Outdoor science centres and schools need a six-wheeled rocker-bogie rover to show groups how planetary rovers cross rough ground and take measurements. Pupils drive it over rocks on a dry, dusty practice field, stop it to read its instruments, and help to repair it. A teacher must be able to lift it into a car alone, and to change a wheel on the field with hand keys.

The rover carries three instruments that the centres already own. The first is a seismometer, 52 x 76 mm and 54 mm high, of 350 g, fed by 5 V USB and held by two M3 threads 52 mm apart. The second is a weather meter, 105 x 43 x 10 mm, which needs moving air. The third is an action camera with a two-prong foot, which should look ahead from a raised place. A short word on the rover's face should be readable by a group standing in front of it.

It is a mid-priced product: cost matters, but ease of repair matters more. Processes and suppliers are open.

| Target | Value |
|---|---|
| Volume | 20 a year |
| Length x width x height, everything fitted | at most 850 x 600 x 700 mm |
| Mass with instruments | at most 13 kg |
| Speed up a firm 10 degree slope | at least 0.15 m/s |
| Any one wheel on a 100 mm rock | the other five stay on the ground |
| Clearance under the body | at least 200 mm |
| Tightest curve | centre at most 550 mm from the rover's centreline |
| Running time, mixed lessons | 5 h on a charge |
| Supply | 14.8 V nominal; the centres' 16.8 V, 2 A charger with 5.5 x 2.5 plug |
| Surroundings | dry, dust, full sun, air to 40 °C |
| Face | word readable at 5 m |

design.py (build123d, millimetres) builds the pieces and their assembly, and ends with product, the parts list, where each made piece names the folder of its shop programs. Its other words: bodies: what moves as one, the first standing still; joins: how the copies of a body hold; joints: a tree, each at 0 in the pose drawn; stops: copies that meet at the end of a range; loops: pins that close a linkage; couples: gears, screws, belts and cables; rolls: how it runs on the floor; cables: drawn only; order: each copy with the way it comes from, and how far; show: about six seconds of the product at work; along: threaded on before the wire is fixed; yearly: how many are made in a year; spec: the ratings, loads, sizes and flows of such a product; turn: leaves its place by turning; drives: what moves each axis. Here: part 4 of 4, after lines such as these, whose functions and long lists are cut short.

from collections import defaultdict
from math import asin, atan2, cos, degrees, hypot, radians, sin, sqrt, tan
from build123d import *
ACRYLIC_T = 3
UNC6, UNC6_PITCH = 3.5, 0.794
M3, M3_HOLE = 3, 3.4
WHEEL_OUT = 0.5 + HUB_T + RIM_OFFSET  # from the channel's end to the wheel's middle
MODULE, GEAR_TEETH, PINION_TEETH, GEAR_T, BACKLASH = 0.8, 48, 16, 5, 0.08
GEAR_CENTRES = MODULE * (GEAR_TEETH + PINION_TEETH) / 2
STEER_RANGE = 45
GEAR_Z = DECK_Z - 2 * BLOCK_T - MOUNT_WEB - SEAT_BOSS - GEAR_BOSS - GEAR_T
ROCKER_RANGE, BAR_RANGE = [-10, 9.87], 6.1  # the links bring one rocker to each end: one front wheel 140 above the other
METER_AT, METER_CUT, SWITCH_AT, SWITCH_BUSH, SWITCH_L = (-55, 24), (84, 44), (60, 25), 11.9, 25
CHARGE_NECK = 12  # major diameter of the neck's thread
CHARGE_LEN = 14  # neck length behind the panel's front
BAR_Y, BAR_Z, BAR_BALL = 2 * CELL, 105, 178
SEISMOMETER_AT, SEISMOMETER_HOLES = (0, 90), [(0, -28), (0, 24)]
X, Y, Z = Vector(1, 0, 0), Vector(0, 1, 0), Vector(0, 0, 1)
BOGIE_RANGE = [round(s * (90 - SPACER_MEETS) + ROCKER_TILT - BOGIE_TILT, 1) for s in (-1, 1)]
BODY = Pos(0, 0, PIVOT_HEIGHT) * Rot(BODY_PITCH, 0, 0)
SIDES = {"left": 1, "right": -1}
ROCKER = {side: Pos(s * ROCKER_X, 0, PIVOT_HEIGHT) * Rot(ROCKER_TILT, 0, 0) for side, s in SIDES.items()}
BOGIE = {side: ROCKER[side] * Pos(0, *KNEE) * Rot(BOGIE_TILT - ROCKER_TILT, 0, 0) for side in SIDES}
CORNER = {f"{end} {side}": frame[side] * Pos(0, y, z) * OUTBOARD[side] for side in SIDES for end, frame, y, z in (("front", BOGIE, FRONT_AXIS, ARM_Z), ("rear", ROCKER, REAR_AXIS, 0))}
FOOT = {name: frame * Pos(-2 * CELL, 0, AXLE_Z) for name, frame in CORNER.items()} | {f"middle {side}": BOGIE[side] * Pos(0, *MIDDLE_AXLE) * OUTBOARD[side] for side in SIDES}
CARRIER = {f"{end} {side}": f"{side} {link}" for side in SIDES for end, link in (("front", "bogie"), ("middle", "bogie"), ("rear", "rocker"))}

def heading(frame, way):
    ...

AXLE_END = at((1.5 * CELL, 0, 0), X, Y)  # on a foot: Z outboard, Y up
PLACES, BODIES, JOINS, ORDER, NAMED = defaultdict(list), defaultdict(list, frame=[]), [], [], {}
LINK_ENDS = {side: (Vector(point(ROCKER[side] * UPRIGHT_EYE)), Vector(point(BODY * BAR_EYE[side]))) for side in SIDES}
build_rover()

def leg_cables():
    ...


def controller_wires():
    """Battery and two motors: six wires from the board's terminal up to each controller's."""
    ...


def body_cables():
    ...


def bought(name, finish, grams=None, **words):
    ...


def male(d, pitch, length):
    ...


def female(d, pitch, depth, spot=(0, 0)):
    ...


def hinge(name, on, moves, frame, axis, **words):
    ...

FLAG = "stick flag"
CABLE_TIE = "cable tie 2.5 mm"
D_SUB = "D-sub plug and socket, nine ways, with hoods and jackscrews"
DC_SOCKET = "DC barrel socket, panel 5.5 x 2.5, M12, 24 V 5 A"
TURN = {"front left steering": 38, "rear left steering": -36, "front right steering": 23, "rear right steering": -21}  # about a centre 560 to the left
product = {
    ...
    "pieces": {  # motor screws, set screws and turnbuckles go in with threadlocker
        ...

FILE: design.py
        "Body tie": bought(CABLE_TIE, "white plastic", material="PA6", flexible=True),
        "Motor tie": bought(CABLE_TIE, "white plastic", material="PA6", flexible=True),
        "Hood tie": bought(CABLE_TIE, "white plastic", material="PA6", flexible=True),
        "D-sub socket": bought(D_SUB, "grey plastic", 16),
        "D-sub plug": bought(D_SUB, "grey plastic", 16),
        "Seismometer": bought("seismometer with geophone, three accelerometers and computer, 5 V 0.5 A", "grey plastic", 350, threads=[female(M3, 0.5, 7, spot) for spot in SEISMOMETER_HOLES]),
        "Weather meter": bought("weather meter for temperature, humidity and pressure, USB 5 V 0.05 A", "black plastic", 65),
        "Power meter": bought("snap-in panel meter, volts, amps and watts, 20 A", "black plastic", 70, material="ABS"),
        "Main switch": bought("toggle switch 30 V 20 A", "chrome", 22, threads=[{**male(SWITCH_BUSH, UNC6_PITCH, 0), "from": [0, 0, 8.9], "to": [0, 0, -ACRYLIC_T]}]),
        "Charge socket": bought(DC_SOCKET, "black plastic", 2, material="PA6", threads=[male(CHARGE_NECK, 1, CHARGE_LEN)]),
        "Charge contacts": bought(DC_SOCKET, "nickel", material="brass"),
        "Dust sleeve": bought("knitted stretch sleeve", "black fabric", 15, material="fabric"),
        "Flag stick A": bought(FLAG, "white plastic", 2),
        "Flag stick B": bought(FLAG, "white plastic", 2),
        "Flag stick C": bought(FLAG, "white plastic", 2),
        "White flag": bought(FLAG, "white fabric", 2, material="fabric"),
        "Black flag": bought(FLAG, "black fabric", 2, material="fabric"),
    },
    "bodies": dict(BODIES),
    "joins": JOINS,
    "joints": [
        *[hinge(f"{side} rocker", "frame", f"{side} rocker", ROCKER[side], X, range=ROCKER_RANGE, holds_by="load", lifted=True) for side in SIDES],
        *[hinge(f"{side} bogie", f"{side} rocker", f"{side} bogie", BOGIE[side], X, range=BOGIE_RANGE, holds_by="load", lifted=True) for side in SIDES],
        hinge("balance bar", "frame", "balance bar", BODY * Pos(0, BAR_Y, BAR_Z), Z, range=[-BAR_RANGE, BAR_RANGE], holds_by="load", lifted=True),
        *[{"name": f"{side} link", "type": "ball", "on": f"{side} rocker", "moves": f"{side} link", "at": list(start), "axis": list((end - start).normalized()), "range": {"tilt": [-28, 45], "lean": [-6, 6], "turn": [-6, 6]}} for side, (start, end) in LINK_ENDS.items()],
        *[hinge(f"{name} steering", CARRIER[name], f"{name} leg", frame, Z, range=[-STEER_RANGE, STEER_RANGE]) for name, frame in CORNER.items()],
        *[hinge(f"{name} encoder", CARRIER[name], f"{name} encoder", frame * Pos(GEAR_CENTRES, 0, GEAR_Z), Z) for name, frame in CORNER.items()],
        *[hinge(f"{name} wheel", f"{name} leg" if name in CORNER else CARRIER[name], f"{name} wheel", frame * AXLE_END * Pos(0, 0, WHEEL_OUT), SIDES[name.split()[1]] * Z) for name, frame in FOOT.items()],
    ],
    "stops": [
        *[{"joint": f"{name} steering", "at": s * STEER_RANGE, "between": [NAMED[f"{name} pin"], NAMED[f"{name} mount"]]} for name in CORNER for s in (-1, 1)],
        *[{"joint": f"{side} bogie", "at": end, "between": [spacer, NAMED[f"{side} rocker plate"]]} for side in SIDES for end, spacer in zip(BOGIE_RANGE, NAMED[f"{side} bogie spacers"])],
        *[{"joint": f"{side} rocker", "at": end, "between": [sleeve, NAMED[f"{side} stop hub"]]} for side in SIDES for end, sleeve in zip(ROCKER_RANGE, NAMED[f"{side} rocker stop sleeves"][2:])],
    ],
    "loops": [{"between": [f"{side} link", "balance bar"], "type": "ball", "at": list(end), "axis": heading(BODY, Z)} for side, (_, end) in LINK_ENDS.items()],
    "couples": [{"follows": f"{name} encoder", "drive": f"{name} steering", "ratio": -GEAR_TEETH / PINION_TEETH, "between": [NAMED[f"{name} pinion"], NAMED[f"{name} gear"]]} for name in CORNER],
    "drives": [  # peak: at stall
        *[{"joint": f"{name} wheel", "by": NAMED[f"{name} wheel"], "rated": 0.39, "peak": 1.4, "speed": 186} for name in FOOT],
        *[{"joint": f"{name} steering", "by": NAMED[f"{name} steering"], "rated": 0.6, "peak": 1.4, "speed": 180} for name in CORNER],
    ],
    "rolls": {"along": [0, -1, 0], "wheels": [[f"{name} wheel", NAMED[f"{name} tyre"]] for name in FOOT]},
    # Rails: battery 11.5 to 16.75 V, 20 A, in 14 AWG through the main switch, which cuts everything, then the panel meter, plug J15 and fuse F1 (20 A).
    #   All ten motors at stall take 14.6 A and the regulators 2.7 A at most: 17.3 A. The rear panel's socket takes a 16.8 V 2 A charger to the pack's charge port.
    #   5 V 8 A from its regulator: computer 2.5 A, display 2 A, seismometer 0.5 A, relays 0.1 A, and the ten encoders 0.15 A behind the resettable fuse F2 (0.5 A).
    #   12 V 2.2 A from its regulator: microcontroller. 3.3 V from the computer: the serial line's pull-up.
    # Controllers: signals by the sockets J1 to J5, battery and motors by six 20 AWG wires from the terminals J27 to J31. Their duty holds the motors to 12 V.
    # Drive motors (1.1 A at stall) and their Hall encoders: six-wire bundles, 20 and 30 AWG, plugged into J17 to J22.
    #   Controller 1: front and middle left; 3: both rear; 4: front and middle right.
    #   Each pole of the relays K1 to K3 joins one drive motor to its controller while the computer drives, and shorts it otherwise.
    # Steering motors (2 A at stall): five-wire bundles, plugged into J23 to J26. Controller 2: left; 5: right.
    #   Their absolute encoders share these bundles, and reach the controllers through dividers and the buffers U1 and U2.
    # Computer: 40-way ribbon to J6 (serial bus and stop line to the controllers, and a line for the relays), supply from USB J12, USB serial lead to J8. Seismometer: USB J14.
    # Weather meter: USB lead from the computer, which feeds and reads it. The camera runs on its own cell, and has no cable.
    # Head: link from J10 by a D-sub pair and the neck to the shield; from there a 16-way ribbon and a 5 V lead to the display.
    # A bundle, a pair or a ribbon is drawn as one round cable, and the small leads without their plugs
    "cables": leg_cables() + controller_wires() + body_cables(),
    "order": ORDER,
    "show": [
        {"move": {"roll": 250}, "seconds": 1.5},
        {"move": TURN, "seconds": 1},
        {"move": {name: 0 for name in TURN}, "seconds": 0.7},
        {"move": {"left rocker": -8, "left bogie": -20, "right bogie": 16}, "seconds": 1.3},
        {"move": {"left rocker": 0, "left bogie": 0, "right bogie": 0}, "seconds": 1},
        {"move": {"roll": 0}, "seconds": 1.2},
    ],
    "spec": {"grams": 11800, "volts": 14.8, "run_hours": 5},
}
